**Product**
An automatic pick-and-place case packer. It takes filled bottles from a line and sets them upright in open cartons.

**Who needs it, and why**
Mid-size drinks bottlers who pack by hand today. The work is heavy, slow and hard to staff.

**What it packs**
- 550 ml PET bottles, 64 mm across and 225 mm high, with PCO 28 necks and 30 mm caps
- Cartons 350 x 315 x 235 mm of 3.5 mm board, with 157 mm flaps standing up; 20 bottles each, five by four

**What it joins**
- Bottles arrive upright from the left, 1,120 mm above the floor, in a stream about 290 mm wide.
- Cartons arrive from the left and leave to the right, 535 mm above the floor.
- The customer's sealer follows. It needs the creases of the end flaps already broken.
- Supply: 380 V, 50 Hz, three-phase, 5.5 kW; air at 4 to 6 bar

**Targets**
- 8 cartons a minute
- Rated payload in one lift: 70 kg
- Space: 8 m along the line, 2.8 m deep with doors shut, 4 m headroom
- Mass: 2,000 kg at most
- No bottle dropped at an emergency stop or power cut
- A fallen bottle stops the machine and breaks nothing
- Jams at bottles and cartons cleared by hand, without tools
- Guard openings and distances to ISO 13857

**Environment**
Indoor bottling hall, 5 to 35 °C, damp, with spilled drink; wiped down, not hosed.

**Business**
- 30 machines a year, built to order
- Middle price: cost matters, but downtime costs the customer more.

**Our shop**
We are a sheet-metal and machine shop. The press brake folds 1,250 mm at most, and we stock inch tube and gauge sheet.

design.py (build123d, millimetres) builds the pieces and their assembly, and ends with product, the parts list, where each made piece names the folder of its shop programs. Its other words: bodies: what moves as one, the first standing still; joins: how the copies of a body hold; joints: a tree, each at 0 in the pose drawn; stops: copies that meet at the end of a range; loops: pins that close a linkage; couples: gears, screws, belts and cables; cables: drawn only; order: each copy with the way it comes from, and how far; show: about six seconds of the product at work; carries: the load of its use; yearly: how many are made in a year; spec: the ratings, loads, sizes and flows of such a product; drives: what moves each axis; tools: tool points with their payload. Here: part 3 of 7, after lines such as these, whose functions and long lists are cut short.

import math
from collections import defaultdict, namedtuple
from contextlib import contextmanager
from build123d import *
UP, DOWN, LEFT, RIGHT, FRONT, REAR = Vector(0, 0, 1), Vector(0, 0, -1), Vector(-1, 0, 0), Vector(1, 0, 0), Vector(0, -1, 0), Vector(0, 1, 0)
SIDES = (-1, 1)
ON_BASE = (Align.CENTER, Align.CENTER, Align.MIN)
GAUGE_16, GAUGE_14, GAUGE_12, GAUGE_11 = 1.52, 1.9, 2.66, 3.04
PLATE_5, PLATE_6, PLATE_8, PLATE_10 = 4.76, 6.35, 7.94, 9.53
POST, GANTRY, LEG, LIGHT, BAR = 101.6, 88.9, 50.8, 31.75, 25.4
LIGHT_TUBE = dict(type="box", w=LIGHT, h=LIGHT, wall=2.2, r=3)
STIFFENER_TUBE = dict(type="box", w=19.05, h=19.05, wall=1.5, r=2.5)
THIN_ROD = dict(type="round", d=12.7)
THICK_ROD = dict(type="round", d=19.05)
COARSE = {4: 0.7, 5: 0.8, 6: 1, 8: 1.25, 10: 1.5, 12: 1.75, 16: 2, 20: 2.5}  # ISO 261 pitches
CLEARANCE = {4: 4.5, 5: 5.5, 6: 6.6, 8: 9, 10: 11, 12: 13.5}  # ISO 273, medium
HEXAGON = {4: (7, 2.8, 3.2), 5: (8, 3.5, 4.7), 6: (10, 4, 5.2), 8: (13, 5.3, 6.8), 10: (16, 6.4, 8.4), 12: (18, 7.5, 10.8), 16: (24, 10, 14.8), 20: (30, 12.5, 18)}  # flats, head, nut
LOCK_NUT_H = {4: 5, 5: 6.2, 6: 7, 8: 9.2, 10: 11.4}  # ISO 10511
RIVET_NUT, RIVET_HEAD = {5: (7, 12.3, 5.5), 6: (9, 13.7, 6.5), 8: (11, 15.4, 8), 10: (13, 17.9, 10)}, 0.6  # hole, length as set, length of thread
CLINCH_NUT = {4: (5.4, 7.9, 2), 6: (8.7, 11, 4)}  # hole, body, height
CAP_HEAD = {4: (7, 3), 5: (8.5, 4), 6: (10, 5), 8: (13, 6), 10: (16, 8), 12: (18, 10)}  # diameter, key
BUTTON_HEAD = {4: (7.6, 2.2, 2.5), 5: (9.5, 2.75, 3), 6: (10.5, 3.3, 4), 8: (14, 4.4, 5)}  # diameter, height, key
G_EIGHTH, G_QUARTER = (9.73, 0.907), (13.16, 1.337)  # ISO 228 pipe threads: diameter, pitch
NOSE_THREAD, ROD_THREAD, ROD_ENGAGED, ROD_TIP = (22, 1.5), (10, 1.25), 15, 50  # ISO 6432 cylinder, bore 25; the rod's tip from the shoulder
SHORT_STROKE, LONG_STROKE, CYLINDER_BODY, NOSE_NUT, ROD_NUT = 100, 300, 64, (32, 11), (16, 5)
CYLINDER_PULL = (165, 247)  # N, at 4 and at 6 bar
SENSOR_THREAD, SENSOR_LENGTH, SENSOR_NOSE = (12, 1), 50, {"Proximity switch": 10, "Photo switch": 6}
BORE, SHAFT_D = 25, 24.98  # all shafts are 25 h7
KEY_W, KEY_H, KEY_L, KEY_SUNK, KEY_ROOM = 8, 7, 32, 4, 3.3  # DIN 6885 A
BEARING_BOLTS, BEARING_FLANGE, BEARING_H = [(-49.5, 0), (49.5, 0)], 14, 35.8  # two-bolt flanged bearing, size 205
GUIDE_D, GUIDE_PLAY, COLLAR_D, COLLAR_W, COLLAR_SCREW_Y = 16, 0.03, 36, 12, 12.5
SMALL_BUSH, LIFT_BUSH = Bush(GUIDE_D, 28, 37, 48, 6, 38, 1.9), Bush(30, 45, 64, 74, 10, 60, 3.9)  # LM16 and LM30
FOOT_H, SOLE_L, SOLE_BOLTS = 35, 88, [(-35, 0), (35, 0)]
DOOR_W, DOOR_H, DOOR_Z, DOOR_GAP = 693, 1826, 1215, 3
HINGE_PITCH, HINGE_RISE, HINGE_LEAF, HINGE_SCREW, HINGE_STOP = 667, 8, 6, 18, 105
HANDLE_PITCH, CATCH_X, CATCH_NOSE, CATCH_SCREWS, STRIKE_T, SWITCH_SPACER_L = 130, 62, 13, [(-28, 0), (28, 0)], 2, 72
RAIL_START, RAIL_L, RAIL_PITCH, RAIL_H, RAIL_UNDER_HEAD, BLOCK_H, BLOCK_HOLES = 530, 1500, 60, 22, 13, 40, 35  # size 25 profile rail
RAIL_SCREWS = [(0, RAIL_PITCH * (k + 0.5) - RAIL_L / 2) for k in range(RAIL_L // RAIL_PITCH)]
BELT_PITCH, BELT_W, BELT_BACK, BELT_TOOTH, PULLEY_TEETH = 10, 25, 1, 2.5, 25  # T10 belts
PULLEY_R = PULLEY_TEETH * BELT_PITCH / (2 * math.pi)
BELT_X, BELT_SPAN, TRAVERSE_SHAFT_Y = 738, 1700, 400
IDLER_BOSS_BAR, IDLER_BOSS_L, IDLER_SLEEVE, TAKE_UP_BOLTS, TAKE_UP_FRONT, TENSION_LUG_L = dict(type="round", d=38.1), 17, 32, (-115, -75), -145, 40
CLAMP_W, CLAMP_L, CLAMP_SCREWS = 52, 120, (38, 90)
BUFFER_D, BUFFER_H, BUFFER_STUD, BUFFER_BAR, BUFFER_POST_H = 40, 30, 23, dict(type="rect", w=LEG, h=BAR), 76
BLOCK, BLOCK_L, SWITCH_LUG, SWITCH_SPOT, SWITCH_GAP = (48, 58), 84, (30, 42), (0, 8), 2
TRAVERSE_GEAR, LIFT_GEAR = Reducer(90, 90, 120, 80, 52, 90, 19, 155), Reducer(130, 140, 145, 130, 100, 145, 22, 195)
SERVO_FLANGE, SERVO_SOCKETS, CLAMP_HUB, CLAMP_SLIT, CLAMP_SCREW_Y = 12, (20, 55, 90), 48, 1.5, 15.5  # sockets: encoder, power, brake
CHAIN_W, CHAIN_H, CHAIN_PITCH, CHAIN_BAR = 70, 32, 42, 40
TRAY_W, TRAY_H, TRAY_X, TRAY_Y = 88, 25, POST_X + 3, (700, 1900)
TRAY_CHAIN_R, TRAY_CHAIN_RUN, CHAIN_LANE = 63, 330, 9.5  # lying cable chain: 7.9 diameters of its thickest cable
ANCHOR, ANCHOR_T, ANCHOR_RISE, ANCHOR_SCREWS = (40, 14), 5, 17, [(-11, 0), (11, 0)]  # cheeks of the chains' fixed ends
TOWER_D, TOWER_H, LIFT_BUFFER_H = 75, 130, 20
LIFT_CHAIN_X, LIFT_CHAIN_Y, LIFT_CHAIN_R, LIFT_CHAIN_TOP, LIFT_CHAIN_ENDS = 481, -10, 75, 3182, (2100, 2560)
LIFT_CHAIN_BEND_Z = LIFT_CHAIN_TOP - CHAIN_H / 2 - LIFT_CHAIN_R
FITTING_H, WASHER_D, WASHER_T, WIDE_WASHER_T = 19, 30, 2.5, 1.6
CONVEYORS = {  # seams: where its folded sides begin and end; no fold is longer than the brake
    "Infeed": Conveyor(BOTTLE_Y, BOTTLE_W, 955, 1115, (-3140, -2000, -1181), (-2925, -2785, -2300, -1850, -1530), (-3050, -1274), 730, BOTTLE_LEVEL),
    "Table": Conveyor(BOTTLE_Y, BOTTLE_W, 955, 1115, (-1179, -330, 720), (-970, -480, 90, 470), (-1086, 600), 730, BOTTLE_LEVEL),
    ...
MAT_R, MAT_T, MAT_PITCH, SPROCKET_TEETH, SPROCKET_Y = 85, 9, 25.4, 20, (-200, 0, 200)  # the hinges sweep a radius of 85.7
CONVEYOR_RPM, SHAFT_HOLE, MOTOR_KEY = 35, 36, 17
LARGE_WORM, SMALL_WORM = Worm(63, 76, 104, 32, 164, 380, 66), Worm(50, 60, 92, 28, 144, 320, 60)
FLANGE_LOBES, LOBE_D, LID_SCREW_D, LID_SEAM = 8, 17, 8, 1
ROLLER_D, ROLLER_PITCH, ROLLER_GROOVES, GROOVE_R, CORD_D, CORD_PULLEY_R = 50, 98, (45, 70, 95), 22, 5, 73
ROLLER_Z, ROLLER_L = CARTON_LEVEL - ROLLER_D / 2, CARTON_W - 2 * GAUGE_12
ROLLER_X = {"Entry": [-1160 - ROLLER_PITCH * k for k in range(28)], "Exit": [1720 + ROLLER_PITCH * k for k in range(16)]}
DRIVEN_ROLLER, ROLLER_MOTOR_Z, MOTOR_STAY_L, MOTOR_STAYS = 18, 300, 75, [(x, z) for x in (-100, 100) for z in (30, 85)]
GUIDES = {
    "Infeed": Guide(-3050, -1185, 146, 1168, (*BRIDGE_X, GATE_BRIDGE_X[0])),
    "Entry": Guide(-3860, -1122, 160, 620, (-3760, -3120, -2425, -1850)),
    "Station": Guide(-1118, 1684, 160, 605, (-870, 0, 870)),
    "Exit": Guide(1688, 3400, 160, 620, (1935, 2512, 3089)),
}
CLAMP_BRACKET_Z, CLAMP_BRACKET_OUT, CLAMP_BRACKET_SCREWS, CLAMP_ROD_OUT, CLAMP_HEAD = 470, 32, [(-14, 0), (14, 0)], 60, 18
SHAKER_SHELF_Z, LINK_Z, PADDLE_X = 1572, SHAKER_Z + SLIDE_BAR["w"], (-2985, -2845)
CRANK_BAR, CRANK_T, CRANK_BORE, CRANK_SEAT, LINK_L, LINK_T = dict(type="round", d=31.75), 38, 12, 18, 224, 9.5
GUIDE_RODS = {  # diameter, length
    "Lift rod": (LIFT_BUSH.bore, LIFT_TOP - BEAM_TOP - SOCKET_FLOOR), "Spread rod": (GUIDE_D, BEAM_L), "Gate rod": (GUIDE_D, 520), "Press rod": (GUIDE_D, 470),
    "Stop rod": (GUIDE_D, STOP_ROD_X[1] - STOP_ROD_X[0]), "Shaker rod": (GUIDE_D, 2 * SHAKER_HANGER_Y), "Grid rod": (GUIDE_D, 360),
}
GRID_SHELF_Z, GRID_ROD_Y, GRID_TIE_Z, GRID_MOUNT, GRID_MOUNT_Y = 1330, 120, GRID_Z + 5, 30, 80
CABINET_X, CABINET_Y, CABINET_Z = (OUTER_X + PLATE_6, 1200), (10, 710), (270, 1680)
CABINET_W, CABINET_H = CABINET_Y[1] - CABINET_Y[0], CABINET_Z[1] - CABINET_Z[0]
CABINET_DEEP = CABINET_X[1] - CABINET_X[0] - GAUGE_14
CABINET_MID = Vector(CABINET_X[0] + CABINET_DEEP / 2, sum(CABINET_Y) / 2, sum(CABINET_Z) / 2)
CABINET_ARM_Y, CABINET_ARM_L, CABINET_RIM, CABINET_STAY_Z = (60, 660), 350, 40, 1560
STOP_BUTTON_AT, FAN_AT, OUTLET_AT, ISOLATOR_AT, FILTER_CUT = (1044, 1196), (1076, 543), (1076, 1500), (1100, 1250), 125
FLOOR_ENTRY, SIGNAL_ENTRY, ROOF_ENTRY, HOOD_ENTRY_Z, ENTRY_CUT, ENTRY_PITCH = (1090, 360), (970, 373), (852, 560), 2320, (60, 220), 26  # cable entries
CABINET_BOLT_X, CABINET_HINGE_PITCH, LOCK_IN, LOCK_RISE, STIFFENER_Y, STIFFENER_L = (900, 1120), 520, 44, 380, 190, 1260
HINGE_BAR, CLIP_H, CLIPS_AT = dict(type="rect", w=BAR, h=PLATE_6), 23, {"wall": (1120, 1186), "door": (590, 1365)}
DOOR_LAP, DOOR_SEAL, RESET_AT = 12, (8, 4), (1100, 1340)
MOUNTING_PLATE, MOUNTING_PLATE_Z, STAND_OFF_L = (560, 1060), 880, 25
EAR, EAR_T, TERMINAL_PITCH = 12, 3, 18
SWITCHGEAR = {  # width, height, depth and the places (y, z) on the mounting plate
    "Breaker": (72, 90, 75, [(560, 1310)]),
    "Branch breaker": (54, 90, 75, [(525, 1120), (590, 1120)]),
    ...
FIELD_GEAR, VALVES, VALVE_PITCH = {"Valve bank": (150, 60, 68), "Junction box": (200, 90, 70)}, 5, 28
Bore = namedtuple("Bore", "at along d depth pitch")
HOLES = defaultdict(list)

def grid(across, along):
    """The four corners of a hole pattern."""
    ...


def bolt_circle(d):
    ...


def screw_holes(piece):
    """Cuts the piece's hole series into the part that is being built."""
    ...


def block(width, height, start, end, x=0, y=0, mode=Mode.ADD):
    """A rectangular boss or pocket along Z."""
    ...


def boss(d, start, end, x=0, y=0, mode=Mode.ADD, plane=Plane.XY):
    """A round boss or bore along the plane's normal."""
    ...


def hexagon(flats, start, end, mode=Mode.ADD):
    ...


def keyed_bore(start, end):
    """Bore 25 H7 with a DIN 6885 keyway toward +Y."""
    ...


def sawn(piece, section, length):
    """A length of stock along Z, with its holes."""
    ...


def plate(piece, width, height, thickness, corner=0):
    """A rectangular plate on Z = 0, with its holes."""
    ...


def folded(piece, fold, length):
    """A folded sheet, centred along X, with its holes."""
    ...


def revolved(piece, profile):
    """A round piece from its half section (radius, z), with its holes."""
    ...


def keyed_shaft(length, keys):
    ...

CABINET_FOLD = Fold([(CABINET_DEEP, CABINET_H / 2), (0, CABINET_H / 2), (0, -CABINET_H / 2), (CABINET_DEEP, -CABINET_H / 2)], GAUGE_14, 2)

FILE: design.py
CABINET_DOOR = (CABINET_W - 2 * CABINET_RIM - 2 * DOOR_GAP, CABINET_H - 2 * CABINET_RIM - 2 * DOOR_GAP)
SCREEN_CUT, SCREEN_RISE = (192, 138), 430  # 7 inch touch screen


def make_cabinet_shell():
    """Roof, back and floor in one sheet, with a window for each cable entry."""
    with BuildPart() as shell:
        add(folded("Cabinet shell", CABINET_FOLD, CABINET_W - 2 * GAUGE_14))
        for (x, y), start in ((FLOOR_ENTRY, -CABINET_H), (SIGNAL_ENTRY, -CABINET_H), (ROOF_ENTRY, 0)):
            block(*ENTRY_CUT[::-1], start, start + CABINET_H, CABINET_MID.Y - y, x - CABINET_X[0], Mode.SUBTRACT)
    return shell.part


def cabinet_wall(piece, vent):
    with BuildPart() as wall:
        add(plate(piece, CABINET_DEEP, CABINET_H, GAUGE_14))
        block(FILTER_CUT, FILTER_CUT, 0, GAUGE_14, vent[0] - CABINET_MID.X, vent[1] - CABINET_MID.Z, Mode.SUBTRACT)
    return wall.part


def make_cabinet_front_wall():
    return cabinet_wall("Cabinet front wall", FAN_AT)


def make_cabinet_rear_wall():
    return cabinet_wall("Cabinet rear wall", OUTLET_AT)


def door_ring(piece, outer, inner, thickness=GAUGE_14):
    """A flat ring round the door's opening, between two distances from the cabinet's edge."""
    with BuildPart() as ring:
        with BuildSketch():
            Rectangle(CABINET_W - 2 * outer, CABINET_H - 2 * outer)
            Rectangle(CABINET_W - 2 * inner, CABINET_H - 2 * inner, mode=Mode.SUBTRACT)
        extrude(amount=thickness)
        screw_holes(piece)
    return ring.part


def make_cabinet_rim():
    return door_ring("Cabinet rim", 0, CABINET_RIM)


def make_cabinet_rebate():
    return door_ring("Cabinet rebate", CABINET_RIM - DOOR_LAP, CABINET_RIM, GAUGE_12)


def make_cabinet_door_stop():
    return door_ring("Cabinet door stop", CABINET_RIM - DOOR_LAP, CABINET_RIM + DOOR_LAP)


def make_door_seal():
    """Foam tape, drawn free: the shut door squeezes it by a third."""
    return door_ring("Door seal", CABINET_RIM + DOOR_LAP - DOOR_SEAL[0], CABINET_RIM + DOOR_LAP, DOOR_SEAL[1])


def make_cabinet_door():
    with BuildPart() as door:
        add(plate("Cabinet door", *CABINET_DOOR, GAUGE_14, corner=3))
        block(*SCREEN_CUT, 0, GAUGE_14, y=SCREEN_RISE, mode=Mode.SUBTRACT)
    return door.part


def make_hinge_bar():
    return sawn("Hinge bar", HINGE_BAR, STIFFENER_L)


def make_door_stiffener():
    return sawn("Door stiffener", STIFFENER_TUBE, STIFFENER_L)


def make_cabinet_spacer():
    return plate("Cabinet spacer", 50, 50, PLATE_6, corner=5)


def make_stand_off():
    return sawn("Stand off", THICK_ROD, STAND_OFF_L)


def make_mounting_plate():
    return plate("Mounting plate", *MOUNTING_PLATE, GAUGE_12, corner=5)


# ================================================================ Bought: fasteners
def make_cap_screw(d, length):
    head, key = CAP_HEAD[d]
    with BuildPart() as screw:
        boss(d, -length, 0)
        boss(head, 0, d)
        hexagon(key, 0.45 * d, d, Mode.SUBTRACT)
    return screw.part


def make_button_screw(d, length):
    head, height, key = BUTTON_HEAD[d]
    with BuildPart() as screw:
        with BuildSketch(Plane.XZ):
            Polygon((0, -length), (d / 2, -length), (d / 2, 0), (head / 2, 0), (head / 2, 0.25 * height), (0.7 * key, height), (0, height), align=None)
        revolve(axis=Axis.Z)
        hexagon(key, 0.4 * height, height, Mode.SUBTRACT)
    return screw.part


def make_hex_bolt(d, length):
    with BuildPart() as bolt:
        boss(d, -length, 0)
        hexagon(HEXAGON[d][0], 0, HEXAGON[d][1])
    return bolt.part


def make_set_screw(d, length):
    with BuildPart() as screw:
        boss(d, -length, 0)
        hexagon(d / 2, -d / 2, 0, Mode.SUBTRACT)
    return screw.part


def make_nut(d):
    with BuildPart() as nut:
        hexagon(HEXAGON[d][0], 0, HEXAGON[d][2])
        Hole(d / 2)
    return nut.part


def make_lock_nut(d):
    with BuildPart() as nut:
        hexagon(HEXAGON[d][0], 0, HEXAGON[d][2])
        boss(0.9 * HEXAGON[d][0], 0, LOCK_NUT_H[d])
        Hole(d / 2)
    return nut.part


def make_rivet_nut(d):
    """As set, its small head flush in a spot face; the fold behind the wall is left out"""
    hole, length, threaded = RIVET_NUT[d]
    with BuildPart() as nut:
        boss(hole + 1, -RIVET_HEAD, 0)
        boss(hole, -length, 0)
        Hole(d / 2)
        boss(1.12 * d, threaded - length, 0, mode=Mode.SUBTRACT)
    return nut.part


def make_clinch_nut(d):
    hole, body, height = CLINCH_NUT[d]
    with BuildPart() as nut:
        boss(hole, -0.9, 0)
        boss(body, 0, height)
        Hole(d / 2)
    return nut.part


def thin_nut(d, flats, height):
    with BuildPart() as nut:
        hexagon(flats, 0, height)
        Hole(d / 2)
    return nut.part


def make_nose_nut():
    return thin_nut(NOSE_THREAD[0], *NOSE_NUT)


def make_rod_nut():
    return thin_nut(ROD_THREAD[0], *ROD_NUT)


def make_stem_washer():
    """Also spans the slots of the gantry brackets."""
    return sawn("Stem washer", dict(type="tube", d=WASHER_D, wall=(WASHER_D - 10.5) / 2), WASHER_T)


def make_wide_washer():
    return sawn("Wide washer", dict(type="tube", d=18, wall=5.8), WIDE_WASHER_T)


def make_shoulder_screw():
    with BuildPart() as screw:
        boss(6, -9, 0)
        boss(7.97, 0, 10)
        boss(13, 10, 15.5)
        hexagon(4, 12, 15.5, Mode.SUBTRACT)
    return screw.part


def make_key():
    with BuildPart() as key:
        with BuildSketch():
            SlotOverall(KEY_L, KEY_W)
        extrude(amount=KEY_H)
    return key.part


def make_levelling_screw():
    with BuildPart() as screw:
        boss(20, 0, 160)
        for side in SIDES:
            block(3, 20, 15, 35, x=side * 10, mode=Mode.SUBTRACT)
    return screw.part


def make_foot_base():
    return revolved("Foot base", [(0, 0), (50, 0), (50, 7), (18, 24), (14, FOOT_H - 9), (0, FOOT_H - 9)])


def make_foot_stud():
    with BuildPart() as stud:
        hexagon(24, FOOT_H - 9, FOOT_H)
        boss(16, FOOT_H, FOOT_H + 100)
    return stud.part


def make_buffer():
    with BuildPart() as buffer:
        boss(BUFFER_D, 0, BUFFER_H)
        fillet(buffer.edges().group_by(Axis.Z)[-1], 4)
        boss(8, -BUFFER_STUD, 0)
    return buffer.part


def make_buffer_ring():
    return sawn("Buffer ring", dict(type="tube", d=50, wall=10.5), LIFT_BUFFER_H)


def make_grid_mount():
    return sawn("Grid mount", dict(type="round", d=GRID_MOUNT), GRID_MOUNT)


def make_tube_plug():
    """Its ribs, 0.8 over the tube's bore when free, are drawn pressed flat"""
    inside = LIGHT - 2 * LIGHT_TUBE["wall"]
    with BuildPart() as plug:
        add(plate("Tube plug", LIGHT, LIGHT, 4, 3))
        with BuildSketch():
            RectangleRounded(inside, inside, 1.5)
        extrude(amount=-12)
    return plug.part


# ================================================================ Bought: bearings and guides
def rail_section(play):
    half = [(11.5 + play, -play), (11.5 + play, 10), (8.3 + play, 12.8), (8.3 + play, 15), (11.5 + play, 17.6), (11.5 + play, RAIL_H + play)]
    with BuildSketch(Plane.XZ) as section:
        Polygon(*half, *[(-x, z) for x, z in half[::-1]], align=None)
    return section.sketch


def make_profile_rail():
    with BuildPart() as rail:
        extrude(rail_section(0), amount=RAIL_L / 2, both=True)
        with Locations((0, 0, RAIL_H)):
            with Locations(RAIL_SCREWS):
                CounterBoreHole(3.5, 5.5, RAIL_H - RAIL_UNDER_HEAD)
    return rail.part


def make_rail_block():
    with BuildPart() as runner:
        block(*BLOCK, 5.5, BLOCK_H)
        block(46.5, BLOCK_L, 5.5, BLOCK_H - 2)
        extrude(rail_section(0.1), amount=BLOCK_L / 2, both=True, mode=Mode.SUBTRACT)
        screw_holes("Rail block")
    return runner.part


def make_bearing_housing():
    with BuildPart() as housing:
        with BuildSketch():
            Polygon((-55, -14), (-12, -32), (12, -32), (55, -14), (55, 14), (12, 32), (-12, 32), (-55, 14), align=None)
            with Locations(BEARING_BOLTS):
                Circle(15.5)
        extrude(amount=BEARING_FLANGE)
        boss(68, 0, 27)
        boss(33.8, 0, 27, mode=Mode.SUBTRACT)
        boss(6, 30, 42, y=19, plane=Plane.XZ)  # grease nipple
        screw_holes("Bearing housing")
    return housing.part


def make_bearing_insert():
    return revolved("Bearing insert", [(BORE / 2, 1.7), (16.85, 1.7), (16.85, BEARING_H), (BORE / 2, BEARING_H)])


def flanged_bush(piece, bush):
    """The flange stands on Z = 0; the sleeve goes down into its seat."""
    with BuildPart() as sleeve:
        boss(bush.flange, 0, bush.flange_t)
        boss(bush.d, bush.flange_t - bush.length, 0)
        Hole(bush.bore / 2)
        for x, y in bolt_circle(bush.circle):
            boss(0.78 * (bush.flange - bush.circle), bush.under_head, bush.flange_t, x, y, Mode.SUBTRACT)
        screw_holes(piece)
    return sleeve.part


def make_lift_bush():
    return flanged_bush("Lift bush", LIFT_BUSH)


def make_flanged_bush():
    return flanged_bush("Flanged bush", SMALL_BUSH)


def make_ball_bush():
    with BuildPart() as bush:
        Cylinder(SMALL_BUSH.d / 2, SMALL_BUSH.length)
        Hole(SMALL_BUSH.bore / 2)
    return bush.part


def guide_rod(piece, d, length):
    """Hardened, ground and chromed shafting, sold cut to length with tapped ends."""
    with BuildPart() as rod:
        Cylinder((d - GUIDE_PLAY) / 2, length, align=ON_BASE)
        chamfer(rod.edges().filter_by(GeomType.CIRCLE), 0.8)
        screw_holes(piece)
    return rod.part


def make_lift_rod():
    return guide_rod("Lift rod", *GUIDE_RODS["Lift rod"])


def make_spread_rod():
    return guide_rod("Spread rod", *GUIDE_RODS["Spread rod"])


def make_gate_rod():
    return guide_rod("Gate rod", *GUIDE_RODS["Gate rod"])


def make_press_rod():
    return guide_rod("Press rod", *GUIDE_RODS["Press rod"])


def make_stop_rod():
    return guide_rod("Stop rod", *GUIDE_RODS["Stop rod"])


def make_shaker_rod():
    return guide_rod("Shaker rod", *GUIDE_RODS["Shaker rod"])


def make_grid_rod():
    return guide_rod("Grid rod", *GUIDE_RODS["Grid rod"])


def make_stop_collar():
    return sawn("Stop collar", dict(type="tube", d=COLLAR_D, wall=(COLLAR_D - GUIDE_D) / 2), COLLAR_W)


def make_clamp_collar():
    with BuildPart() as collar:
        boss(COLLAR_D, 0, COLLAR_W)
        Hole(GUIDE_D / 2)
        block(CLAMP_SLIT, COLLAR_D, 0, COLLAR_W, y=COLLAR_D / 2, mode=Mode.SUBTRACT)
        screw_holes("Clamp collar")
    return collar.part


# ================================================================ Bought: drives
def timing_wheel():
    """Teeth and flanges of a T10 pulley, centred on Z = 0; a tooth stands on +Y."""
    rim = PULLEY_R - BELT_BACK
    with BuildPart() as wheel:
        with BuildSketch():
            Circle(rim - 0.1)
            with PolarLocations(rim, PULLEY_TEETH, start_angle=90 + 180 / PULLEY_TEETH):
                Polygon((-3, -2), (0.5, -3.4), (0.5, 3.4), (-3, 2), align=None, mode=Mode.SUBTRACT)
        extrude(amount=BELT_W / 2 + 1, both=True)
        with Locations([(0, 0, side * (BELT_W / 2 + 1.75)) for side in SIDES]):
            Cylinder(PULLEY_R + 3, 1.5)
    return wheel.part


def make_timing_pulley():
    with BuildPart() as pulley:
        add(timing_wheel())
        boss(50, 0, 29)
        keyed_bore(-20, 30)
        screw_holes("Timing pulley")
    return pulley.part


def make_idler_pulley():
    with BuildPart() as pulley:
        add(timing_wheel())
        Hole(11.05)
    return pulley.part


def make_idler_sleeve():
    return sawn("Idler sleeve", dict(type="tube", d=22, wall=4.9), IDLER_SLEEVE)


def make_timing_belt():
    def point(s, out):
        """s along the pitch line from the top of the drive pulley, and out from it."""
        lap, s = divmod(s, BELT_SPAN + math.pi * PULLEY_R)
        angle = max(s - BELT_SPAN, 0) / PULLEY_R
        x, y = min(s, BELT_SPAN) + (PULLEY_R + out) * math.sin(angle), (PULLEY_R + out) * math.cos(angle)
        return (BELT_SPAN - x, -y) if lap else (x, y)

    tooth = [(-2.65, 0), (-1.74, BELT_TOOTH), (1.74, BELT_TOOTH), (2.65, 0)]
    teeth = 2 * BELT_SPAN // BELT_PITCH + PULLEY_TEETH
    with BuildPart() as belt:
        with BuildSketch(Plane.XY.offset(-BELT_W / 2)):
            SlotCenterPoint((BELT_SPAN / 2, 0), (0, 0), 2 * (PULLEY_R + BELT_BACK))
            Polygon(*[point((k + 0.5) * BELT_PITCH + s, -BELT_BACK - depth) for k in range(teeth) for s, depth in tooth][::-1], align=None, mode=Mode.SUBTRACT)
        extrude(amount=BELT_W)
    return belt.part


def make_belt_clamp():
    """Its grooves take the belt's teeth; Z = 0 is the belt's land."""
    with BuildPart() as clamp:
        block(CLAMP_W, CLAMP_L, -14, 0)
        with GridLocations(0, BELT_PITCH, 1, CLAMP_L // BELT_PITCH):
            Box(BELT_W + 1, 5.4, 2 * BELT_TOOTH + 0.4, mode=Mode.SUBTRACT)
        for side in SIDES:
            block((CLAMP_W - BELT_W - 1) / 2, CLAMP_L, 0, 2 * BELT_BACK, x=side * (CLAMP_W + BELT_W + 1) / 4)
        screw_holes("Belt clamp")
    return clamp.part


def reducer_case(piece, gear):
    """Right-angle bevel planetary reducer: the hollow output lies along X, the motor stands on Z."""
    with BuildPart() as case:
        Box(gear.width, gear.size, gear.size)
        fillet(case.edges().filter_by(Axis.X), 8)
        boss(0.88 * gear.flange, gear.size / 2, gear.neck - 22)
        with BuildSketch(Plane.XY.offset(gear.neck)):
            RectangleRounded(gear.flange, gear.flange, 6)
        extrude(amount=-22)
        boss(40.1, -gear.width, gear.width, plane=Plane.YZ, mode=Mode.SUBTRACT)
        boss(36.1, 0, gear.neck, mode=Mode.SUBTRACT)
        boss(CLAMP_HUB + 2, gear.neck - 23, gear.neck, mode=Mode.SUBTRACT)
        boss(0.8 * gear.flange, gear.neck - 4, gear.neck, mode=Mode.SUBTRACT)  # pilot for the motor
        screw_holes(piece)
    return case.part


def reducer_output(piece, gear):
    with BuildPart() as sleeve:
        boss(40, -gear.width / 2 + 1, gear.width / 2 + 16)
        keyed_bore(-gear.width, gear.width)
        screw_holes(piece)
    return sleeve.part


def reducer_input(piece, gear):
    with BuildPart() as hub:
        boss(36, 20.2, gear.neck - 6)
        boss(CLAMP_HUB, gear.neck - 22, gear.neck - 6)
        boss(gear.motor_shaft, gear.neck - 42, gear.neck, mode=Mode.SUBTRACT)
        block(CLAMP_SLIT, CLAMP_HUB, gear.neck - 42, gear.neck, y=CLAMP_HUB / 2, mode=Mode.SUBTRACT)
        screw_holes(piece)
    return hub.part


def servo_case(piece, gear, length):
    """Flange on Z = 0, stator and brake above it, encoder cap on top, three sockets toward +Y."""
    with BuildPart() as case:
        with BuildSketch():
            RectangleRounded(gear.flange, gear.flange, 6)
        extrude(amount=length)
        for x, y in grid(gear.flange, gear.flange):
            block(0.4 * gear.flange, 0.4 * gear.flange, SERVO_FLANGE, length, x, y, Mode.SUBTRACT)
        boss(0.6 * gear.flange, length, length + 0.38 * gear.flange)
        fillet(case.edges().group_by(Axis.Z)[-1], 8)
        boss(0.8 * gear.flange - 0.04, -3, 0)
        for z in SERVO_SOCKETS:
            boss(22, -gear.flange / 2 - 20, 0, y=length - z, plane=Plane.XZ)
        boss(gear.motor_shaft + 0.1, -3, length, mode=Mode.SUBTRACT)
        boss(0.42 * gear.flange + 1, 18, 0.65 * length + 2, mode=Mode.SUBTRACT)  # stator bore
        screw_holes(piece)
    return case.part


def servo_rotor(gear, length):
    with BuildPart() as rotor:
        boss(gear.motor_shaft, -40, length - 1)
        boss(0.42 * gear.flange, 20, 0.65 * length)  # magnets
    return rotor.part


def make_lift_reducer():
    return reducer_case("Lift reducer", LIFT_GEAR)


def make_lift_reducer_output():
    return reducer_output("Lift reducer output", LIFT_GEAR)


def make_lift_reducer_input():
    return reducer_input("Lift reducer input", LIFT_GEAR)


def make_lift_servo():
    return servo_case("Lift servo", LIFT_GEAR, LIFT_GEAR.motor_length)


def make_lift_rotor():
    return servo_rotor(LIFT_GEAR, LIFT_GEAR.motor_length)


def make_traverse_reducer():
    return reducer_case("Traverse reducer", TRAVERSE_GEAR)


def make_traverse_reducer_output():
    return reducer_output("Traverse reducer output", TRAVERSE_GEAR)


def make_traverse_reducer_input():
    return reducer_input("Traverse reducer input", TRAVERSE_GEAR)


def make_traverse_servo():
    return servo_case("Traverse servo", TRAVERSE_GEAR, TRAVERSE_GEAR.motor_length)


def make_traverse_rotor():
    return servo_rotor(TRAVERSE_GEAR, TRAVERSE_GEAR.motor_length)


def finned_motor(d, length):
    """An induction motor along Z: flange, finned frame and fan cowl."""
    with BuildPart() as motor:
        boss(d - 4, 0.72 * length, length)
        fillet(motor.edges().group_by(Axis.Z)[-1], 0.12 * d)
        boss(d, 0, 14)
        boss(d - 24, 0, 0.72 * length)
        with BuildSketch(Plane.XY.offset(30)):
            with PolarLocations(d / 2 - 10, 20):
                Rectangle(13, 3)
        extrude(amount=0.72 * length - 30)
    return motor.part


def lid(width, height, top, corner, x=0, y=0):
    """The seam round a box's lid, and its four screw heads."""
    with BuildSketch(Plane.XY.offset(top - 8), mode=Mode.PRIVATE) as seam:
        with Locations((x, y)):
            Rectangle(width + 2, height + 2)
            RectangleRounded(width - 2 * LID_SEAM, height - 2 * LID_SEAM, corner - LID_SEAM, mode=Mode.SUBTRACT)
    extrude(seam.sketch, amount=LID_SEAM, mode=Mode.SUBTRACT)
    for dx, dy in grid(width - 22, height - 22):
        boss(LID_SCREW_D, top, top + 2, x + dx, y + dy)


def worm_case(piece, worm):
    """Hollow-shaft worm gearmotor: its output flange seats on Z = 0 and the motor hangs toward -Y."""
    middle, face, flange = worm.stand_off + worm.width / 2, worm.stand_off + worm.width, worm.half + 22
    with BuildPart() as case:
        with BuildSketch(Plane.XY.offset(worm.stand_off)):
            with Locations((-0.25 * worm.centres, 0)):
                RectangleRounded(2 * worm.half + 0.5 * worm.centres, 2 * worm.half, 14)
        extrude(amount=worm.width - 6)
        for x, y in grid(1.45 * worm.half, 1.45 * worm.half):
            boss(0.3 * worm.half, face - 20, face, x, y, Mode.SUBTRACT)  # cored corners
        boss(1.75 * worm.half, 0, worm.stand_off)
        boss(1.3 * worm.half, middle, face)
        with BuildSketch(Plane.XY.offset(face)):  # lobes of the spare output flange
            with PolarLocations(0.62 * worm.half, FLANGE_LOBES):
                Circle(LOBE_D / 2)
        extrude(amount=-7)
        with Locations((0, 0, face)), PolarLocations(0.62 * worm.half, FLANGE_LOBES):
            Hole(4, 5)
        boss(0.75 * worm.width, -worm.half - 5, flange, -worm.centres, middle, plane=Plane.XZ)
        with Locations(Location((-worm.centres, -flange, middle), (90, 0, 0))):
            add(finned_motor(worm.motor_d, worm.drop - flange))
        with BuildSketch(Plane.XY.offset(middle)):  # terminal box
            with Locations((-worm.centres, -0.56 * worm.drop)):
                RectangleRounded(0.62 * worm.motor_d, 0.7 * worm.motor_d, 10)
        extrude(amount=worm.motor_d / 2 + 36)
        lid(0.62 * worm.motor_d, 0.7 * worm.motor_d, middle + worm.motor_d / 2 + 36, 10, -worm.centres, -0.56 * worm.drop)
        boss(40.1, 0, face, mode=Mode.SUBTRACT)
        screw_holes(piece)
    return case.part

def worm_output(piece, worm):
    face = worm.stand_off + worm.width
    with BuildPart() as sleeve:
        boss(40, worm.stand_off, face + 16)
        boss(worm.half, face + 0.5, face + 3)  # flinger over the seal
        keyed_bore(0, face + 16)
        screw_holes(piece)
    return sleeve.part


def make_large_gearmotor():
    return worm_case("Large gearmotor", LARGE_WORM)


def make_large_gearmotor_output():
    return worm_output("Large gearmotor output", LARGE_WORM)


def make_small_gearmotor():
    return worm_case("Small gearmotor", SMALL_WORM)


def make_small_gearmotor_output():
    return worm_output("Small gearmotor output", SMALL_WORM)


def make_roller_gearmotor():
    with BuildPart() as case:
        boss(140, 0, 110)
        with Locations((0, 0, 110)):
            add(finned_motor(170, 250))
        block(50, 90, 160, 250, x=95)
        boss(BORE + 0.1, 0, 60, mode=Mode.SUBTRACT)
        screw_holes("Roller gearmotor")
    return case.part


def make_roller_gearmotor_shaft():
    return keyed_shaft(100, [MOTOR_KEY])


def make_shaker_gearmotor():
    with BuildPart() as case:
        add(plate("", 90, 90, 80, 8))
        with Locations((0, 0, 80)):
            add(finned_motor(110, 230))
        boss(CRANK_BORE + 0.1, 0, 40, mode=Mode.SUBTRACT)
        screw_holes("Shaker gearmotor")
    return case.part


def make_shaker_gearmotor_shaft():
    with BuildPart() as shaft:
        boss(CRANK_BORE - 0.02, SHAKER_SHELF_Z + CRANK_T - CRANK_SEAT + 2 - LINK_Z, 39)
    return shaft.part


def make_sprocket():
    with BuildPart() as wheel:
        with BuildSketch():
            Circle(MAT_R - MAT_T)
            with PolarLocations(MAT_R - MAT_T, SPROCKET_TEETH):
                Circle(6, mode=Mode.SUBTRACT)
        extrude(amount=8, both=True)
        boss(50, -20, 22)
        keyed_bore(-20, 22)
        screw_holes("Sprocket")
    return wheel.part


def mat(line):
    """A modular belt round its two shafts, with the hinge lines of its carrying run."""
    conveyor = CONVEYORS[line]
    span = conveyor.shafts[1] - conveyor.shafts[0]
    with BuildPart() as belt:
        with BuildSketch(Plane.XY.offset(-conveyor.mat / 2)):
            SlotCenterToCenter(span, 2 * MAT_R)
            SlotCenterToCenter(span, 2 * (MAT_R - MAT_T), mode=Mode.SUBTRACT)
            with Locations((0, MAT_R)):
                with GridLocations(MAT_PITCH, 0, int(span // MAT_PITCH), 1):
                    Rectangle(3, 6, mode=Mode.SUBTRACT)
        extrude(amount=conveyor.mat)
    return belt.part


def make_infeed_mat():
    return mat("Infeed")


def make_table_mat():
    return mat("Table")


def make_station_mat():
    return mat("Station")


def make_roller():
    rim, floor = ROLLER_D / 2, GROOVE_R - CORD_D / 2
    grooves = [point for z in ROLLER_GROOVES for point in ((rim, z - 5), (floor, z - 2), (floor, z + 2), (rim, z + 5))]
    return revolved("Roller", [(7.05, 3), (rim, 3), *grooves, (rim, ROLLER_L - 3), (7.05, ROLLER_L - 3)])


def make_roller_spindle():
    return sawn("Roller spindle", dict(type="round", d=14), ROLLER_L)


def round_belt(first, second, span):
    """A welded cord round two grooves of these radii, the second one along X."""
    lean = math.asin((first - second) / span)
    a, b = Vector(first * math.sin(lean), first * math.cos(lean)), Vector(span + second * math.sin(lean), second * math.cos(lean))
    with BuildPart() as belt:
        with BuildLine() as path:
            Line(a, b)
            ThreePointArc(b, (span + second, 0), (b.X, -b.Y))
            Line((b.X, -b.Y), (a.X, -a.Y))
            ThreePointArc((a.X, -a.Y), (-first, 0), a)
        with BuildSketch(Plane(a, x_dir=UP, z_dir=b - a)):
            Circle(CORD_D / 2)
        sweep(path=path.wire())
    return belt.part


def make_roller_belt():
    return round_belt(GROOVE_R, GROOVE_R, ROLLER_PITCH)


def make_entry_drive_belt():
    return round_belt(CORD_PULLEY_R, GROOVE_R, ROLLER_Z - ROLLER_MOTOR_Z)


def make_exit_drive_belt():
    return round_belt(CORD_PULLEY_R, GROOVE_R, math.hypot(ROLLER_X["Exit"][0] - CONVEYORS["Station"].shafts[1], MAT_R - ROLLER_D / 2))


def cable_chain(piece, radius, first, second):
    """Two runs down from a bend about Z: the first at -X, the second at +X."""
    def loop(depth):
        with BuildSketch() as band:
            Circle(radius + depth / 2)
            Circle(radius - depth / 2, mode=Mode.SUBTRACT)
            Rectangle(4 * radius, 2 * radius, align=(Align.CENTER, Align.MAX), mode=Mode.SUBTRACT)
            for x, run in ((-radius, first), (radius, second)):
                with Locations((x, 0)):
                    Rectangle(depth, run, align=(Align.CENTER, Align.MAX))
        return band.sketch

    links = [Pos(x, CHAIN_BAR / 2 - run + k * 2 * CHAIN_PITCH) for x, run in ((-radius, first), (radius, second)) for k in range(int((run - CHAIN_BAR) // (2 * CHAIN_PITCH)) + 1)]
    with BuildPart() as chain:
        extrude(loop(CHAIN_H), amount=CHAIN_W / 2, both=True)
        block(6 * radius, 4 * max(first, second), 6 - CHAIN_W / 2, CHAIN_W / 2 - 6, mode=Mode.SUBTRACT)
        with BuildSketch():  # cross bars
            with Locations(links):
                with GridLocations(CHAIN_H - 4, 0, 2, 1):
                    Rectangle(4, CHAIN_BAR)
            with PolarLocations(radius, 3, start_angle=30, angular_range=180):
                with GridLocations(CHAIN_H - 6, 0, 2, 1):
                    Rectangle(4, 20)
        extrude(amount=CHAIN_W / 2 - 6, both=True)
        screw_holes(piece)
    return chain.part


def make_lift_chain():
    return cable_chain("Lift chain", LIFT_CHAIN_R, *[LIFT_CHAIN_BEND_Z - z for z in LIFT_CHAIN_ENDS])


def make_traverse_chain():
    return cable_chain("Traverse chain", TRAY_CHAIN_R, TRAY_CHAIN_RUN, TRAY_CHAIN_RUN)


def make_chain_anchor():
    return plate("Chain anchor", *ANCHOR, ANCHOR_T, 3)


# ================================================================ Bought: air
def cylinder_body(stroke, cushioned=False):
    """ISO 6432, bore 25: the shoulder lies on Z = 0, the rod points up, the ports with their elbows face +Y."""
    end = -CYLINDER_BODY - stroke
    with BuildPart() as body:
        boss(26.5, end, 0)
        boss(NOSE_THREAD[0], 0, 22)
        for z in (-8.5, end + 8.5):
            boss(30, z - 8.5, z + 8.5)
            boss(12, -32, 0, y=z, plane=Plane.XZ)
            if cushioned:
                boss(6, 0, 17, y=z, plane=Plane.XZ)  # the cushion's needle screw
        block(16, 24, end - 24, end)
        boss(8, -8, 8, y=end - 12, plane=Plane.YZ, mode=Mode.SUBTRACT)
        boss(25, end + 17, -17, mode=Mode.SUBTRACT)
        boss(10.1, -17, 22, mode=Mode.SUBTRACT)
    return body.part


def cylinder_rod(stroke):
    with BuildPart() as rod:
        boss(24.9, 17 - CYLINDER_BODY - stroke, -17 - stroke)
        boss(ROD_THREAD[0], -17 - stroke, ROD_TIP)
    return rod.part


def make_cylinder():
    return cylinder_body(SHORT_STROKE)


def make_cylinder_rod():
    return cylinder_rod(SHORT_STROKE)


def make_long_cylinder():
    """Its air cushions brake the grid and the press at the ends of the stroke."""
    return cylinder_body(LONG_STROKE, cushioned=True)


def make_long_cylinder_rod():
    return cylinder_rod(LONG_STROKE)


def make_air_fitting():
    with BuildPart() as fitting:
        boss(G_EIGHTH[0], -7.5, 0)
        hexagon(13, 0, 5)
        boss(11.8, 5, FITTING_H)
        Hole(3)
    return fitting.part


def make_exhaust_valve():
    with BuildPart() as valve:
        boss(G_QUARTER[0], -8, 0)
        hexagon(24, 0, 22)
        boss(15, 22, 36)
        Hole(4)
    return valve.part


def make_port_plug():
    with BuildPart() as plug:
        boss(G_QUARTER[0], -8, 0)
        boss(18, 0, 4)
        hexagon(6, -2, 4, Mode.SUBTRACT)
    return plug.part


def make_spread_valve():
    with BuildPart() as valve:
        block(70, 70, 0, EAR_T)
        block(70, 35, 0, 80)
        block(30, 29, 35, 70, x=-50)  # coil
        boss(24, 0, 34, y=55, plane=Plane.XZ)  # silencer
        screw_holes("Spread valve")
    return valve.part


def make_grip_valves():
    with BuildPart() as island:
        block(100, 70, 0, EAR_T)
        block(100, 40, 0, 55)
        for x in (-28, 0, 28):
            block(24, 36, 55, 105, x=x)
            boss(10, 0, 26, x, 82, plane=Plane.XZ)
        screw_holes("Grip valves")
    return island.part


def make_regulator():
    with BuildPart() as regulator:
        block(55, 70, 0, EAR_T)
        boss(36, 0, 50)
        block(55, 40, 50, 105)
        boss(38, 105, 175)  # knob
        chamfer(regulator.edges().group_by(Axis.Z)[-1], 3)
        boss(44, 0, 23, y=78, plane=Plane.XZ)  # gauge
        boss(38, 21, 23, y=78, plane=Plane.XZ, mode=Mode.SUBTRACT)
        screw_holes("Regulator")
    return regulator.part


def make_head_terminal_box():
    with BuildPart() as box:
        block(50, 40, 0, 120)
        fillet(box.edges().filter_by(Axis.Z), 4)
        block(50, 70, 0, EAR_T)
        screw_holes("Head terminal box")
    return box.part


def make_valve_bank():
    width, height, depth = FIELD_GEAR["Valve bank"]
    with BuildPart() as bank:
        block(width + 2 * EAR, height, 0, EAR_T)
        block(width, height, 0, 22)
        for k in range(VALVES):
            block(VALVE_PITCH - 4, height, 22, depth, x=VALVE_PITCH * (k - VALVES // 2))
        screw_holes("Valve bank")
    return bank.part


def make_service_unit():
    """Lockable valve, filter regulator and pressure switch on one bracket."""
    with BuildPart() as unit:
        block(170, 50, 0, EAR_T)
        block(140, 55, 0, 65)
        boss(42, 0, 140, y=36, plane=Plane.XZ)  # bowl
        boss(36, -85, 0, y=36, plane=Plane.XZ)  # knob
        boss(42, 65, 82)  # gauge
        screw_holes("Service unit")
    return unit.part


def make_reservoir():
    with BuildPart() as tank:
        boss(100, -140, 140, y=56, plane=Plane.XZ)
        fillet(tank.edges().filter_by(GeomType.CIRCLE), 30)
        block(150, 60, 0, EAR_T)
        block(40, 60, 0, 20)
        screw_holes("Reservoir")
    return tank.part


# ================================================================ Bought: electrics
def switchgear(piece):
    """A housing with a screw ear above and below, a recessed front and a row of terminals at each end."""
    width, height, depth, _ = SWITCHGEAR[piece]
    with BuildPart() as housing:
        block(width, height + 2 * EAR, 0, EAR_T)
        block(width, height, 0, 0.75 * depth)
        block(width, 0.6 * height, 0, depth)
        block(0.7 * width, 0.25 * height, depth - 1, depth, mode=Mode.SUBTRACT)
        with Locations((0, 0, 0.75 * depth)):
            with GridLocations(TERMINAL_PITCH, 0.8 * height, width // TERMINAL_PITCH, 2):
                Box(8, 5, 6, mode=Mode.SUBTRACT)
        screw_holes(piece)
    return housing.part


def make_breaker():
    return switchgear("Breaker")


def make_branch_breaker():
    return switchgear("Branch breaker")


def make_control_breaker():
    return switchgear("Control breaker")


def make_contactor():
    return switchgear("Contactor")


def make_safety_relay():
    return switchgear("Safety relay")


def make_power_supply():
    return switchgear("Power supply")


def make_plc():
    return switchgear("PLC")


def make_servo_drive():
    return switchgear("Servo drive")


def make_braking_resistor():
    return switchgear("Braking resistor")


def make_inverter():
    return switchgear("Inverter")


def make_terminal_strip():
    return switchgear("Terminal strip")


def make_junction_box():
    width, height, depth = FIELD_GEAR["Junction box"]
    with BuildPart() as box:
        block(width - 4, height - 4, 0, depth - 12)
        block(width, height, depth - 12, depth)
        fillet(box.edges().filter_by(Axis.Z), 6)
        lid(width, height, depth, 6)
        block(width + 2 * EAR, 40, 0, EAR_T)
        screw_holes("Junction box")
    return box.part


def make_proximity_switch():
    """Threaded barrel M12 x 1 with its lock nut seated on Z = 0; it looks down."""
    with BuildPart() as switch:
        boss(SENSOR_THREAD[0], -SENSOR_NOSE["Proximity switch"], SENSOR_LENGTH - SENSOR_NOSE["Proximity switch"])
        hexagon(17, 0, 4)
    return switch.part


def make_photo_switch():
    with BuildPart() as switch:
        boss(SENSOR_THREAD[0], -SENSOR_NOSE["Photo switch"], SENSOR_LENGTH - SENSOR_NOSE["Photo switch"])
        hexagon(17, 0, 4)
    return switch.part


def vent(piece, depth):
    with BuildPart() as grille:
        add(plate("", 160, 160, 8, 5))
        with Locations((0, 0, 8)):
            with GridLocations(0, 12, 1, 11):
                Box(128, 6, 10, rotation=(30, 0, 0), mode=Mode.SUBTRACT)  # louvres
        block(FILTER_CUT - 1, FILTER_CUT - 1, -depth, 0)
        boss(114, -depth, 5, mode=Mode.SUBTRACT)
        screw_holes(piece)
    return grille.part


def make_filter_fan():
    return vent("Filter fan", 60)


def make_outlet_filter():
    return vent("Outlet filter", 18)


def make_stop_button():
    """Yellow collar on Z = 0, threaded body in a 22.3 hole (IEC 60947-5-1), contacts behind."""
    with BuildPart() as body:
        boss(70, 0, 2)
        boss(29.5, 0, 11)
        boss(22, -47, 0)
        boss(16.1, -10, 11, mode=Mode.SUBTRACT)
    return body.part


def make_stop_mushroom():
    with BuildPart() as head:
        boss(56, 20, 39)
        fillet(head.edges().group_by(Axis.Z)[-1], 12)
        boss(16, -5, 20)
    return head.part


def make_panel_nut():
    return thin_nut(22, 27, 6)


def make_reset_button():
    with BuildPart() as button:
        boss(29.5, 0, 11)
        boss(22, -52, 0)
    return button.part


def make_isolator():
    with BuildPart() as switch:
        add(plate("", 66, 66, 8, 5))
        boss(50, 8, 20)
        block(12, 56, 20, 36)
        boss(22, -60, 0)
    return switch.part


def make_touch_screen():
    with BuildPart() as screen:
        add(plate("", SCREEN_CUT[0] + 40, SCREEN_CUT[1] + 20, 6, 6))
        block(154, 86, 5, 6, mode=Mode.SUBTRACT)
        block(SCREEN_CUT[0] - 1, SCREEN_CUT[1] - 1, -30, 0)
        screw_holes("Touch screen")
    return screen.part


def make_cable_entry():
    """A plate with sixteen sealing, gripping membranes."""
    with BuildPart() as entry:
        add(plate("Cable entry", ENTRY_CUT[0] + 20, ENTRY_CUT[1] + 44, 8, 8))
        with GridLocations(ENTRY_PITCH, ENTRY_PITCH, 2, 8):
            Hole(8)
    return entry.part


# ================================================================ Bought: fittings
def make_hinge_fixed_leaf():
    """The pin runs along Y; a heel on each knuckle stops the door."""
    with BuildPart() as leaf:
        block(20, 80, 0, HINGE_LEAF, x=-18.5)
        for end in SIDES:
            block(10, 30, 0, HINGE_LEAF, -5, end * 25)
            with Locations((0, end * 25, HINGE_RISE)):
                Cylinder(7.5, 30, rotation=(90, 0, 0))
            with Locations(Location((0, end * 35.5, HINGE_RISE), (0, -HINGE_STOP, 0)) * Pos(11, 0, -HINGE_RISE)):
                Box(22, 9, 7, align=ON_BASE)
        boss(6, -10, 10, y=HINGE_RISE, plane=Plane.XZ)
        screw_holes("Hinge fixed leaf")
    return leaf.part


def make_hinge_moving_leaf():
    with BuildPart() as leaf:
        block(20, 60, 0, HINGE_LEAF, x=18.5)
        block(10, 19.8, 0, HINGE_LEAF, x=5)
        boss(15, -9.9, 9.9, y=HINGE_RISE, plane=Plane.XZ)
        boss(6.1, -10, 10, y=HINGE_RISE, plane=Plane.XZ, mode=Mode.SUBTRACT)
        screw_holes("Hinge moving leaf")
    return leaf.part


def make_door_handle():
    with BuildPart() as handle:
        with BuildSketch(Plane.YZ):
            RectangleRounded(HANDLE_PITCH + 18, 90, 20)
            RectangleRounded(HANDLE_PITCH - 18, 66, 10, mode=Mode.SUBTRACT)
        extrude(amount=9, both=True)
        split(bisect_by=Plane.XY)
        screw_holes("Door handle")
    return handle.part


def make_door_switch():
    """Magnetic catch with a two-channel safety contact; its pole faces -Y."""
    with BuildPart() as switch:
        block(40, 2 * CATCH_NOSE, 0, 26)
        fillet(switch.edges().filter_by(Axis.Y).group_by(Axis.Z)[-1], 10)
        block(72, 16, 0, 10)
        screw_holes("Door switch")
    return switch.part


def make_door_strike():
    return plate("Door strike", 90, 20, STRIKE_T, 3)


def make_cable_clip():
    with BuildPart() as clip:
        block(20, 20, 0, 2)
        block(8, 4, 2, CLIP_H)
        boss(10, -4, 4, y=CLIP_H, plane=Plane.YZ)
        boss(6, -4, 4, y=CLIP_H, plane=Plane.YZ, mode=Mode.SUBTRACT)
    return clip.part


def make_lock_body():
    with BuildPart() as body:
        boss(30, 0, 5)
        boss(22, -14, 0)
        Hole(6.05)
    return body.part


def make_lock_knob():
    with BuildPart() as knob:
        boss(12, -14.1, 8)
        block(8, 34, 5.1, 22)
        block(7, 7, -18, 0)
        screw_holes("Lock knob")
    return knob.part


def make_lock_cam():
    """A quarter turn swings its cranked tongue behind the door stop; its ramps draw the door onto the seal."""
    grip = -2 * GAUGE_14 - GAUGE_12
    with BuildPart() as cam:
        block(52, 16, -18, -14.1, x=18)
        block(7, 7, -18, 0, mode=Mode.SUBTRACT)
        block(16, 16, -18, grip - 2.5, x=36)
        extrude(cam.faces().sort_by(Axis.Z)[-1], amount=2.5, taper=68)
    return cam.part


def make_guide_bracket():
    """Seats on the conveyor's side and stands out over the roller screws; a stay slides through its head."""
    rise = GUIDES["Entry"].z - CLAMP_BRACKET_Z
    with BuildPart() as bracket:
        with BuildSketch():
            Polygon((-26, -22), (26, -22), (40, 95), (-40, 95), align=None)
        extrude(amount=CLAMP_BRACKET_OUT + 18)
        block(90, 80, 0, 10, y=62, mode=Mode.SUBTRACT)
        block(46, 90, 8, 60, y=-30, mode=Mode.SUBTRACT)
        boss(34, -rise - CLAMP_HEAD, -95, y=CLAMP_BRACKET_OUT, plane=Plane.XZ)
        boss(THIN_ROD["d"] + 0.1, 0, 60, y=rise, mode=Mode.SUBTRACT)
        screw_holes("Guide bracket")
    return bracket.part


def make_star_knob():
    """The tip of its stud is the origin."""
    with BuildPart() as knob:
        boss(8, 0, 25)
        boss(20, 25, 42)
        with BuildSketch(Plane.XY.offset(42)):
            Circle(28)
            with PolarLocations(32, 5):
                Circle(11, mode=Mode.SUBTRACT)
        extrude(amount=14)
    return knob.part


# ================================================================ Assembly plan
# Each copy is entered once, in the order of assembly, with its place, its body and the way that it comes in.
# Screws without a lock nut, but for those of covers and in plastics, are set with medium thread locker; it isn't listed as a join
PLACE, BODY, BUILT_ON, COPIES, CYLINDERS = {}, {}, {}, defaultdict(list), defaultdict(list)
JOINS, JOINTS, COUPLES, LOOPS, DRIVES, STOPS, ORDER = [], [], [], [], [], [], []
BENCHES = [ORDER]


def at(x, y, z, way=UP, across=None):
    """A place whose Z points this way; where that is level, its Y points up."""
    if across is None:
        across = RIGHT if abs(way.Z) > 0.9 else UP.cross(way)
    return Location(Plane((x, y, z), across, way))


def on(copy, spots, z=0, facing=1):
    """Seats on a face of a copy."""
    return [PLACE[copy] * Location((x, y, z), (0 if facing > 0 else 180, 0, 0)) for x, y in spots]


def normal(place):
    return Plane(place).z_dir


def numbers(vector):
    return [round(value, 4) + 0.0 for value in vector]


def new(piece, place, body="frame"):
    name = f"{piece}-{len(COPIES[piece]) + 1}"
    COPIES[piece].append(name)
    PLACE[name], BODY[name], BUILT_ON[name] = place, body, list(BENCHES)
    return name


def step(copies, way):
    """way: a direction, a list of moves from the place outward, or a word for a belt that is closed in place."""
    if isinstance(way, str):
        BENCHES[-1].append({"put": copies, "in_place": way})
    elif isinstance(way, list):
        BENCHES[-1].append({"put": copies, "path": [numbers(move) for move in way]})
    else:
        BENCHES[-1].append({"put": copies, "from": numbers(way.normalized()), "travel": round(way.length) if way.length > 2 else 40})
    return list(copies)


def put_all(piece, places, body="frame", way=None):
    return step([new(piece, place, body) for place in places], normal(places[0]) if way is None else way)


def put(piece, place, body="frame", way=None):
    return put_all(piece, [place], body, way)[0]


def join(kind, copy, *others):
    JOINS.extend([copy, other, kind] for other in others)
    return copy


def weld(piece, place, way, *others):
    return join("weld", put(piece, place, BODY[others[0]], way), *others)


@contextmanager
def aside(name, way=UP):
    """What is put inside is built on a bench, and then goes in as one."""
    BENCHES.append([])
    yield
    steps = BENCHES.pop()
    BENCHES[-1].append({"group": name, "steps": steps})
    step([f"@{name}"], way)


def bore(copy, seat, d, depth, pitch=None):
    """Enters a hole under a seat in the hole series of the copy's piece; with a pitch it is tapped."""
    local = PLACE[copy].inverse() * seat
    mouth, along = Vector(numbers(local.position)), Vector(numbers(-normal(local)))
    series = HOLES[copy.rpartition("-")[0]]
    if not any(hole.d == d and (hole.at - mouth).cross(along).length < 0.01 and (hole.at - mouth).length <= depth + 0.01 for hole in series):
        series.append(Bore(mouth, along, d, round(depth, 3), pitch))


def screw_size(screw):
    return [int(size) for size in screw.rpartition("M")[2].split("x")]


def set_nuts(piece, places, host, kind, bench):
    """Nuts that stay in a weldment or panel go in as the last step on its bench."""
    BENCHES.append(bench)
    for nut in put_all(piece, places, BODY[host]):
        join(kind, nut, host)
    BENCHES.pop()


def fasten(screw, seats, into, *layers, nut=None, rivet=None, clinch=None, washer=False, via=None):
    """Screws into a copy, through layers (copy, thickness) that lie on its seats.
    A wall too thin to tap is given by its thickness: nut for a lock nut behind it, rivet for a rivet nut, clinch for a clinch nut.
    A layer without a copy has a slot or hole of its own. washer: a wide one, for heads on plastics. via: further moves that bring the screws into the open."""
    d, length = screw_size(screw)
    grip = 0
    for layer, thickness in layers:
        grip += thickness
        for seat in seats if layer else ():
            bore(layer, seat * Pos(0, 0, grip), CLEARANCE[d], thickness)
    way = normal(seats[0]) * (length + 2)
    way = [way, *via] if via else way
    if washer:
        put_all("Wide washer", [seat * Pos(0, 0, grip) for seat in seats], BODY[into], way)
        grip += WIDE_WASHER_T
    for seat in seats:
        if nut:
            bore(into, seat, CLEARANCE[d], nut)
        elif rivet:
            bore(into, seat, RIVET_NUT[d][0] + 1, RIVET_HEAD)
            bore(into, seat, RIVET_NUT[d][0], rivet)
        elif clinch:
            bore(into, seat, CLINCH_NUT[d][0], clinch)
        else:
            bore(into, seat, d, math.ceil(length - grip + 2.2 * COARSE[d]), COARSE[d])
    put_all(screw, [seat * Pos(0, 0, grip) for seat in seats], BODY[into], way)
    backs = [seat * Location((0, 0, -(nut or clinch or 0)), (180, 0, 0)) for seat in seats]
    if nut:
        put_all(f"Lock nut M{d}", backs, BODY[into])
    elif rivet:
        set_nuts(f"Rivet nut M{d}", seats, into, "crimp", BUILT_ON[into][1])
    elif clinch:
        set_nuts(f"Clinch nut M{d}", backs, into, "press", BUILT_ON[into][-1])


def set_screw(screw, hub, centre, out, radius, outside):
    """A set screw in a hub, its tip on a shaft of this radius; centre and out are in the hub's coordinates."""
    d, length = screw_size(screw)
    axis = PLACE[hub] * at(*centre, out)
    bore(hub, axis * Pos(0, 0, outside), d, math.ceil(outside - radius + 1), COARSE[d])
    put(screw, axis * Pos(0, 0, radius + length), BODY[hub], normal(axis) * (outside - radius + 2))


def screw_in(piece, seats, into, thread, depth):
    """Fittings, buffers and switches, each in a tapped hole."""
    for seat in seats:
        bore(into, seat, thread[0], depth, thread[1])
    return put_all(piece, seats, BODY[into])


def clamp_collar(place, body, way):
    """A slit collar, drawn shut by a screw whose head points along its -X."""
    collar = put("Clamp collar", place, body, way)
    slit = place * at(-CLAMP_SLIT / 2, COLLAR_SCREW_Y, COLLAR_W / 2, LEFT)
    fasten("Cap screw M5x16", [slit], collar, (collar, 5))
    bore(collar, slit * Pos(0, 0, 5 + COLLAR_W), 9, COLLAR_W)
    return collar


def anchor_chain(channel, along, wall):
    """The two cheeks of a cable chain's fixed end, screwed inside the walls of its channel."""
    for side in SIDES:
        cheek = put("Chain anchor", PLACE[channel] * at(along, side * (TRAY_W / 2 - wall - ANCHOR_T), ANCHOR_RISE, side * REAR), BODY[channel], normal(PLACE[channel]))
        fasten("Hex bolt M5x8", on(cheek, ANCHOR_SCREWS, ANCHOR_T), cheek, (channel, wall))


def joint(name, kind, carrier, point, axis, **more):
    JOINTS.append({"name": name, "type": kind, "on": carrier, "moves": name, "at": numbers(point), "axis": numbers(axis), **more})


def hinge(name, carrier, place, **more):
    joint(name, "hinge", carrier, place.position, normal(place), **more)


def drive(name, motor, rated, peak, speed, brake=False):
    DRIVES.append({"joint": name, "by": list(motor), "rated": round(rated, 1), "peak": round(peak, 1), "speed": round(speed), "brake": brake})


def shaft_with_keys(piece, place, body, keys):
    shaft = put(piece, place, body)
    if keys:
        put_all("Key", [place * at(0, SHAFT_D / 2 - KEY_SUNK, z, REAR, UP) for z in keys], body)
    return shaft


def hub(piece, place, body, way, screw_z, outside):
    """A wheel that slides onto its shaft and is locked by a set screw."""
    wheel = put(piece, place, body, way)
    set_screw("Set screw M6x10", wheel, (0, 0, screw_z), RIGHT, SHAFT_D / 2, outside)
    return wheel


def bearing(place, carrier, body, way=None):
    housing, insert = step([new("Bearing housing", place, carrier), new("Bearing insert", place, body)], normal(place) if way is None else way)
    set_screw("Set screw M6x6", insert, (0, 0, BEARING_H - 4.5), REAR, SHAFT_D / 2, 16.85)
    return housing


def cylinder(seat, mount, body, out, piece="Cylinder", wall=PLATE_6, engaged=ROD_ENGAGED, via=None):
    """An air cylinder held in a wall by its nose nut, with its rod this far out and a lock nut behind the thread that the load takes."""
    bore(mount, seat * Rot(180, 0, 0), NOSE_THREAD[0] + 0.5, wall)
    way = normal(seat) * -(out + ROD_TIP + 5)
    unit = step([new(piece, seat, BODY[mount]), new(f"{piece} rod", seat * Pos(0, 0, out), body)], [way, via] if via else way)
    put("Nose nut", seat * Pos(0, 0, wall), BODY[mount], normal(seat) * (out + ROD_TIP - wall + 2))
    nut = put("Rod nut", seat * Pos(0, 0, out + ROD_TIP - engaged - ROD_NUT[1]), body, normal(seat) * (engaged + ROD_NUT[1] + 2))
    CYLINDERS[body].append(unit[0])
    DRIVES[:] = [entry for entry in DRIVES if entry["joint"] != body]
    drive(body, unit, *[len(CYLINDERS[body]) * force for force in CYLINDER_PULL], 100 if piece == "Cylinder" else 300)
    return unit[1], nut


def rod_thread(copy, seat, depth=ROD_ENGAGED + 3):
    bore(copy, seat, ROD_THREAD[0], depth, ROD_THREAD[1])


def guide_bushes(mount, spots):
    for seat in on(mount, spots, PLATE_6):
        bore(mount, seat, SMALL_BUSH.d + 0.4, PLATE_6)
        bush = put("Flanged bush", seat, BODY[mount])
        fasten("Cap screw M4x8", on(bush, bolt_circle(SMALL_BUSH.circle)), mount, (bush, SMALL_BUSH.under_head))
    return COPIES["Flanged bush"][-len(spots):]


def sideways(side, x, y, z, thickness):
    """The place of a plate that lies outward from X = side * x, the same way round on both sides."""
    return at(side * x - thickness * (side < 0), y, z, RIGHT)


# ---------------------------------------------------------------- Frame
FRAME = {}  # its members by (role, side)
